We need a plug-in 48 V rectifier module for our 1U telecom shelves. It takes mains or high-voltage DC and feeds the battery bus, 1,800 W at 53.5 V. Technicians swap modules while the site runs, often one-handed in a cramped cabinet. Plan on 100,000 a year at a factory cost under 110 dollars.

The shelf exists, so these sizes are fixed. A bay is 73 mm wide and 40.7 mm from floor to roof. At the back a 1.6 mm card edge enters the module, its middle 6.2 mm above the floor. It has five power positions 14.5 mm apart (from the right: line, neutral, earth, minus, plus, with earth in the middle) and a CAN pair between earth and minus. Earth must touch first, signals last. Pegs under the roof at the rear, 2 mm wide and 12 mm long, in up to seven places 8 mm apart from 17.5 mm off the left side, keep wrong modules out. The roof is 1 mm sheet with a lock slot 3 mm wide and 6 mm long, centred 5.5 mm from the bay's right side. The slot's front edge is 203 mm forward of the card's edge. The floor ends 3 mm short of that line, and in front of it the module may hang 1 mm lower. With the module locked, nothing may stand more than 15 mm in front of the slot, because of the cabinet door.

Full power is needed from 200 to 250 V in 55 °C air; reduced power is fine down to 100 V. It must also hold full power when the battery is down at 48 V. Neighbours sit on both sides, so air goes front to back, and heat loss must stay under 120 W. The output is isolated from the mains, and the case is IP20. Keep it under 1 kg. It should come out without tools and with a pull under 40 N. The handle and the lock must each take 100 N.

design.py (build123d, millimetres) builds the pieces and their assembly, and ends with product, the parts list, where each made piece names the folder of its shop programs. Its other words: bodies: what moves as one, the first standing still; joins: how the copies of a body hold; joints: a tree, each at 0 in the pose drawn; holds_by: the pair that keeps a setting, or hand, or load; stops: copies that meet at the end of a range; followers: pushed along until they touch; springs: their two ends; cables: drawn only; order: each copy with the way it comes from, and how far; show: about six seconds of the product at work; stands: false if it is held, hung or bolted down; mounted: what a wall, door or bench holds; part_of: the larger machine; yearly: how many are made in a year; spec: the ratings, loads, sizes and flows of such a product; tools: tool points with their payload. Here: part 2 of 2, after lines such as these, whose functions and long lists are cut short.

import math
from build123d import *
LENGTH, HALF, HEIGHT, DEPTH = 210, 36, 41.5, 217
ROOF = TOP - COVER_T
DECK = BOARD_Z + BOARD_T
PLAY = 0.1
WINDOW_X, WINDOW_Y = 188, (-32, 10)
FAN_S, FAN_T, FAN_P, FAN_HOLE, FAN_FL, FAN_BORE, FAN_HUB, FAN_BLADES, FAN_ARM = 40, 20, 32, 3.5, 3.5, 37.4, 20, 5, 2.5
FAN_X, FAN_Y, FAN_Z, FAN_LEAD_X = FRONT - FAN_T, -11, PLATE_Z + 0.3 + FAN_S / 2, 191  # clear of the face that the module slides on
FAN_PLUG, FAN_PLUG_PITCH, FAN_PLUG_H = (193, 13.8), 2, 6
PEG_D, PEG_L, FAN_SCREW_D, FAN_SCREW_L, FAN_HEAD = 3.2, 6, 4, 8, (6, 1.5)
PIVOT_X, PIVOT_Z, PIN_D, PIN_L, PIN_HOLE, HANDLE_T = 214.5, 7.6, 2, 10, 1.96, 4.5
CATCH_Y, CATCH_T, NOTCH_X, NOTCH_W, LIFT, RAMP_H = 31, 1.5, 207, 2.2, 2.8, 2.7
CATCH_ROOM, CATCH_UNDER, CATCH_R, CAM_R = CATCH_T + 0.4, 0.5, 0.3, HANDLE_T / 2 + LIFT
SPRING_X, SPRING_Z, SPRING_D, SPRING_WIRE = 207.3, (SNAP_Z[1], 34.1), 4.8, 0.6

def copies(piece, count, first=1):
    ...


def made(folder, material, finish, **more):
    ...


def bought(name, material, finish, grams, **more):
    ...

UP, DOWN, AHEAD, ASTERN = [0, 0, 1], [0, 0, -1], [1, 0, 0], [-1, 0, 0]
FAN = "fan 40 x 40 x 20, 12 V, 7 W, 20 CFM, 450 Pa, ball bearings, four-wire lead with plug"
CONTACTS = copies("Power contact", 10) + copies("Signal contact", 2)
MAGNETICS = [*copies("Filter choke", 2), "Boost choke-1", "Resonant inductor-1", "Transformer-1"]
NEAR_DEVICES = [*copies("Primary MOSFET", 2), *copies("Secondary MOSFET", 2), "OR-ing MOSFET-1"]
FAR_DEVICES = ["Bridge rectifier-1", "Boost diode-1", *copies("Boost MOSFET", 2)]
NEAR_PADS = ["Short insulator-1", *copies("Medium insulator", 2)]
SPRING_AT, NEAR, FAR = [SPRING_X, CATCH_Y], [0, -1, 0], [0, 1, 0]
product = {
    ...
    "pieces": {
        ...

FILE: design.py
        "Short insulator": made("short_insulator", "silicone", "grey rubber"),  # all three: ceramic-filled to 5 W/mK, on glass cloth, self-adhesive
        "Medium insulator": made("medium_insulator", "silicone", "grey rubber"),
        "Long insulator": made("long_insulator", "silicone", "grey rubber"),
        "Coding key": made("coding_key", "PA6-GF30 V0", "black plastic"),
        "Bezel": made("bezel", "PC V0", "black plastic"),
        "Handle": made("handle", "PA6-GF30", "black plastic"),
        "Catch": made("catch", "steel DC01", "blackened steel"),
        "Catch spring": made("catch_spring", "spring steel", "zinc steel"),

        "Light pipe": made("light_pipe", "PC", "clear"),
        "Liner": made("liner", "PC V0", "black plastic"),
        "Label": made("label", "PET", "white plastic"),
        "Seal": bought("tamper-evident label 8.5 x 15, self-adhesive", "PET", "white plastic", 0.02),
        "Warning label": bought("hot-surface warning label ISO 7010 W017, triangle with 14 mm sides, self-adhesive", "PET", "yellow plastic", 0.01),
        "Cover screw": {"bought": "ISO10642 M2.5x8", "finish": "stainless steel"},
        "Foot screw": {"bought": "ISO7045 M2.5x8"},
        "Lock washer": bought("serrated conical spring washer 2.7 x 4.8, 0.9 high when free", "spring steel", "zinc steel", 0.05),
        "Handle pin": bought("coiled spring pin ISO 8751 2 x 10", "stainless steel", "stainless steel", 0.12),
        "Fan screw": bought("thread-forming fan screw 4 x 8, flat head", "steel", "zinc steel", 0.9,
                            threads=[{"male": True, "d": FAN_SCREW_D, "pitch": -1.4, "from": [0, 0, 0], "to": [0, 0, -FAN_SCREW_L]}]),
        "Fan frame": bought(FAN, "PBT-GF30", "black plastic", 20),
        "Fan rotor": bought(FAN, "PBT-GF30", "black plastic", 14),
        "Bridge rectifier": bought("low-drop bridge rectifier LVB2560 in a GBJ case, 25 A 600 V, 0.76 V a diode when hot, 13 W loss", "epoxy", "black plastic", 7),
        "Boost diode": bought("SiC Schottky diode TO-220 650 V 20 A, 6 W loss", "epoxy", "black plastic", 2),
        "Boost MOSFET": bought("MOSFET TO-220 650 V 60 mOhm, at 65 kHz 5 W loss", "epoxy", "black plastic", 2),
        "Primary MOSFET": bought("MOSFET TO-220 650 V 60 mOhm, 7 W loss", "epoxy", "black plastic", 2),
        "Secondary MOSFET": bought("MOSFET TO-220 150 V 3.5 mOhm, 5 W loss", "epoxy", "black plastic", 2),
        "OR-ing MOSFET": bought("MOSFET TO-220 100 V 1.8 mOhm, 4 W loss", "epoxy", "black plastic", 2),
        "Filter choke": bought("common-mode choke 2 x 2 mH 12 A, 24 x 12, 1.5 W loss", "copper on ferrite", "copper", 22),
        "Boost choke": bought("toroidal choke 200 uH 12 A, 28 x 18, 6 W loss", "copper on a powder core", "copper", 58),
        "Resonant inductor": bought("litz inductor 12 uH 13 A, 15 x 21 x 21, 4 W loss", "copper on ferrite", "dark grey plastic", 22),
        "Transformer": bought("LLC transformer 15:4:4 56 uH 1800 W, 32 x 26 x 29, core and windings potted in a case, reinforced insulation, 12 W loss",
                              "copper on ferrite", "yellow plastic", 92),
    },
    "bodies": {"case": ["Bottom plate-1"], "handle": ["Handle-1", *copies("Handle pin", 2)], "catch": ["Catch-1"], "rotor": ["Fan rotor-1"]},
    "joins": [
        *[[copy, "Main board-1", "solder"] for copy in NEAR_DEVICES + FAR_DEVICES + MAGNETICS + CONTACTS],
        *[[copy, "Socket housing-1", "press"] for copy in CONTACTS],
        *[[copy, "Main board-1", "glue"] for copy in MAGNETICS],
        *[[copy, "Near wall-1", "glue"] for copy in NEAR_PADS], ["Long insulator-1", "Far wall-1", "glue"],
        *[[copy, "Cover-1", "snap"] for copy in copies("Earthing spring", 2) + copies("Coding key", 3)],
        *[[copy, "Cover-1", "glue"] for copy in ("Liner-1", "Label-1", "Seal-1")], ["Seal-1", "Near wall-1", "glue"],
        ["Warning label-1", "Bezel-1", "glue"],
        ["Bezel-1", "Near wall-1", "snap"], ["Bezel-1", "Far wall-1", "snap"],
        *[[copy, "Handle-1", "press"] for copy in copies("Handle pin", 2)],
    ],
    "joints": [
        {"name": "handle", "type": "hinge", "on": "case", "moves": "handle", "at": [PIVOT_X, CATCH_Y, PIVOT_Z], "axis": [0, -1, 0],
         "range": [0, 90], "holds_by": ["Catch-1", "Handle-1"]},
        {"name": "catch", "type": "slide", "on": "case", "moves": "catch", "at": [*SPRING_AT, SPRING_Z[1]], "axis": UP, "range": [-CATCH_UNDER, LIFT + PLAY]},
        {"name": "fan", "type": "hinge", "on": "case", "moves": "rotor", "at": [FAN_X, FAN_Y, FAN_Z], "axis": AHEAD},
    ],
    "stops": [{"joint": "handle", "at": angle, "between": ["Handle-1", "Bezel-1"]} for angle in (0, 90)],
    "followers": [{"joint": "catch", "between": ["Catch-1", "Handle-1"], "toward": 1}],
    "springs": [{"copy": "Catch spring-1", "from": ["case", [*SPRING_AT, SPRING_Z[0]]], "to": ["catch", [*SPRING_AT, SPRING_Z[1]]]}],
    # The fan's leads end in a plug on the board's header, which is not drawn
    "cables": [{"d": 1.2, "finish": f"{colour} rubber",
                "through": [["case", [FAN_LEAD_X + 3 * n, FAN_Y + FAN_S / 2 + 0.3, FAN_Z + 4], UP], ["case", [FAN_LEAD_X + 3 * n, WINDOW_Y[1] + 2, ROOF - 1.5], [0, 1, 0]],
                            ["case", [FAN_PLUG[0] + FAN_PLUG_PITCH * n, FAN_PLUG[1], DECK + FAN_PLUG_H], DOWN]]}
               for n, colour in enumerate(("black", "red", "yellow", "blue"))],

    "order": [
        # The devices are laid on their insulators and clipped in a jig; they are soldered only once the wall stands on the board
        {"group": "near", "steps": [{"put": ["Near wall-1"]}, {"put": NEAR_PADS, "from": FAR, "travel": 12}, {"put": NEAR_DEVICES, "from": FAR, "travel": 12},
                                    {"put": copies("Device clip", 5), "from": UP, "travel": 32}]},
        {"group": "far", "steps": [{"put": ["Far wall-1"]}, {"put": ["Long insulator-1"], "from": NEAR, "travel": 14}, {"put": FAR_DEVICES, "from": NEAR, "travel": 14},
                                   {"put": copies("Device clip", 5, 6), "from": UP, "travel": 32}]},
        {"group": "socket", "steps": [{"put": ["Socket housing-1"]}, {"put": CONTACTS, "from": AHEAD, "travel": 15}]},
        {"group": "board", "steps": [{"put": ["Main board-1"]}, {"put": ["@socket"], "from": ASTERN, "travel": 12}, {"put": MAGNETICS, "from": UP, "travel": 35},
                                     {"put": ["@near"], "from": UP, "travel": 36}, {"put": ["@far"], "from": UP, "travel": 36}]},
        {"group": "latch", "steps": [{"put": ["Catch-1"]}, {"put": ["Catch spring-1"], "path": [[0, 0, -7.5], [0, 8, 0]]}]},
        {"group": "front", "steps": [{"put": ["Bezel-1"]}, {"put": ["Warning label-1"], "from": AHEAD, "travel": 12}, {"put": ["Handle-1"], "from": AHEAD, "travel": 12},
                                     {"put": copies("Handle pin", 2), "path": [[0, 12, 0], [0, 0, -12]]}, {"put": ["@latch"], "from": ASTERN, "travel": 28}]},
        # An earthing spring is squeezed until both tongues drop into their eyes
        {"group": "lid", "steps": [{"put": ["Cover-1"]}, {"put": copies("Earthing spring", 2), "path": [[2.6, 0, 0], [-5, 0, 3], [0, 0, 8]]},
                                   {"put": copies("Coding key", 3), "from": ASTERN, "travel": 16}, {"put": ["Liner-1"], "from": DOWN, "travel": 32}]},
        {"put": ["Bottom plate-1"]},
        {"put": ["Tray-1"], "from": UP, "travel": 42},
        {"put": ["@board"], "from": UP, "travel": 42},
        {"put": copies("Lock washer", 6), "from": DOWN, "travel": 8},
        {"put": copies("Foot screw", 6), "from": DOWN, "travel": 15},
        {"put": ["Fan frame-1", "Fan rotor-1"], "from": UP, "travel": 42},
        {"put": copies("Fan screw", 2), "from": AHEAD, "travel": 10},
        {"put": ["Light pipe-1"], "from": UP, "travel": 33},
        {"put": ["@front"], "from": AHEAD, "travel": 18},
        {"put": ["@lid"], "from": UP, "travel": 32},
        {"put": copies("Cover screw", 6), "from": UP, "travel": 12},
        {"put": ["Label-1"], "from": UP, "travel": 6},
        {"put": ["Seal-1"], "from": [0, -1, 1], "travel": 14},
    ],
    "show": [{"move": {"handle": 90}, "seconds": 1.5}, {"light": True, "seconds": 0.5},
             {"move": {"fan": 2160}, "seconds": 3, "steady": True}, {"move": {"handle": 0}, "seconds": 1}],
    "stands": False, "mounted": ["Bottom plate-1"],  # not bolted: it lies in the shelf's bay, held by the catch
    "spec": {"size": [None, 2 * HALF, None],  # the open handle and the free earthing springs stand beyond the envelope's depth and height
             "volts": 230, "watts": 1800, "ip": 20, "grams": 850, "ambient": 55, "celsius": [-40, 85],
             "amps": {f"Power contact-{n}": amps / 2 for amps, pairs in ((10.4, (1, 2, 6, 7)), (37.5, (4, 5, 9, 10))) for n in pairs},
             "live": {f"Power contact-{n}": 250 for n in (1, 2, 6, 7)},
             "loads": [{"on": "Handle-1", "newtons": 100, "way": AHEAD, "at": [228, 20, PIVOT_Z]}],
             "mates": [["Fan frame-1", "fan 40"]],
             "swap": {"pull": AHEAD, "grip": "Handle-1", "release": "handle", "tools": False},
             "air": {"in": AHEAD, "watts": 105, "rise": 15}},  # the loss at full load on 195 V, with board, shunts and capacitors
}
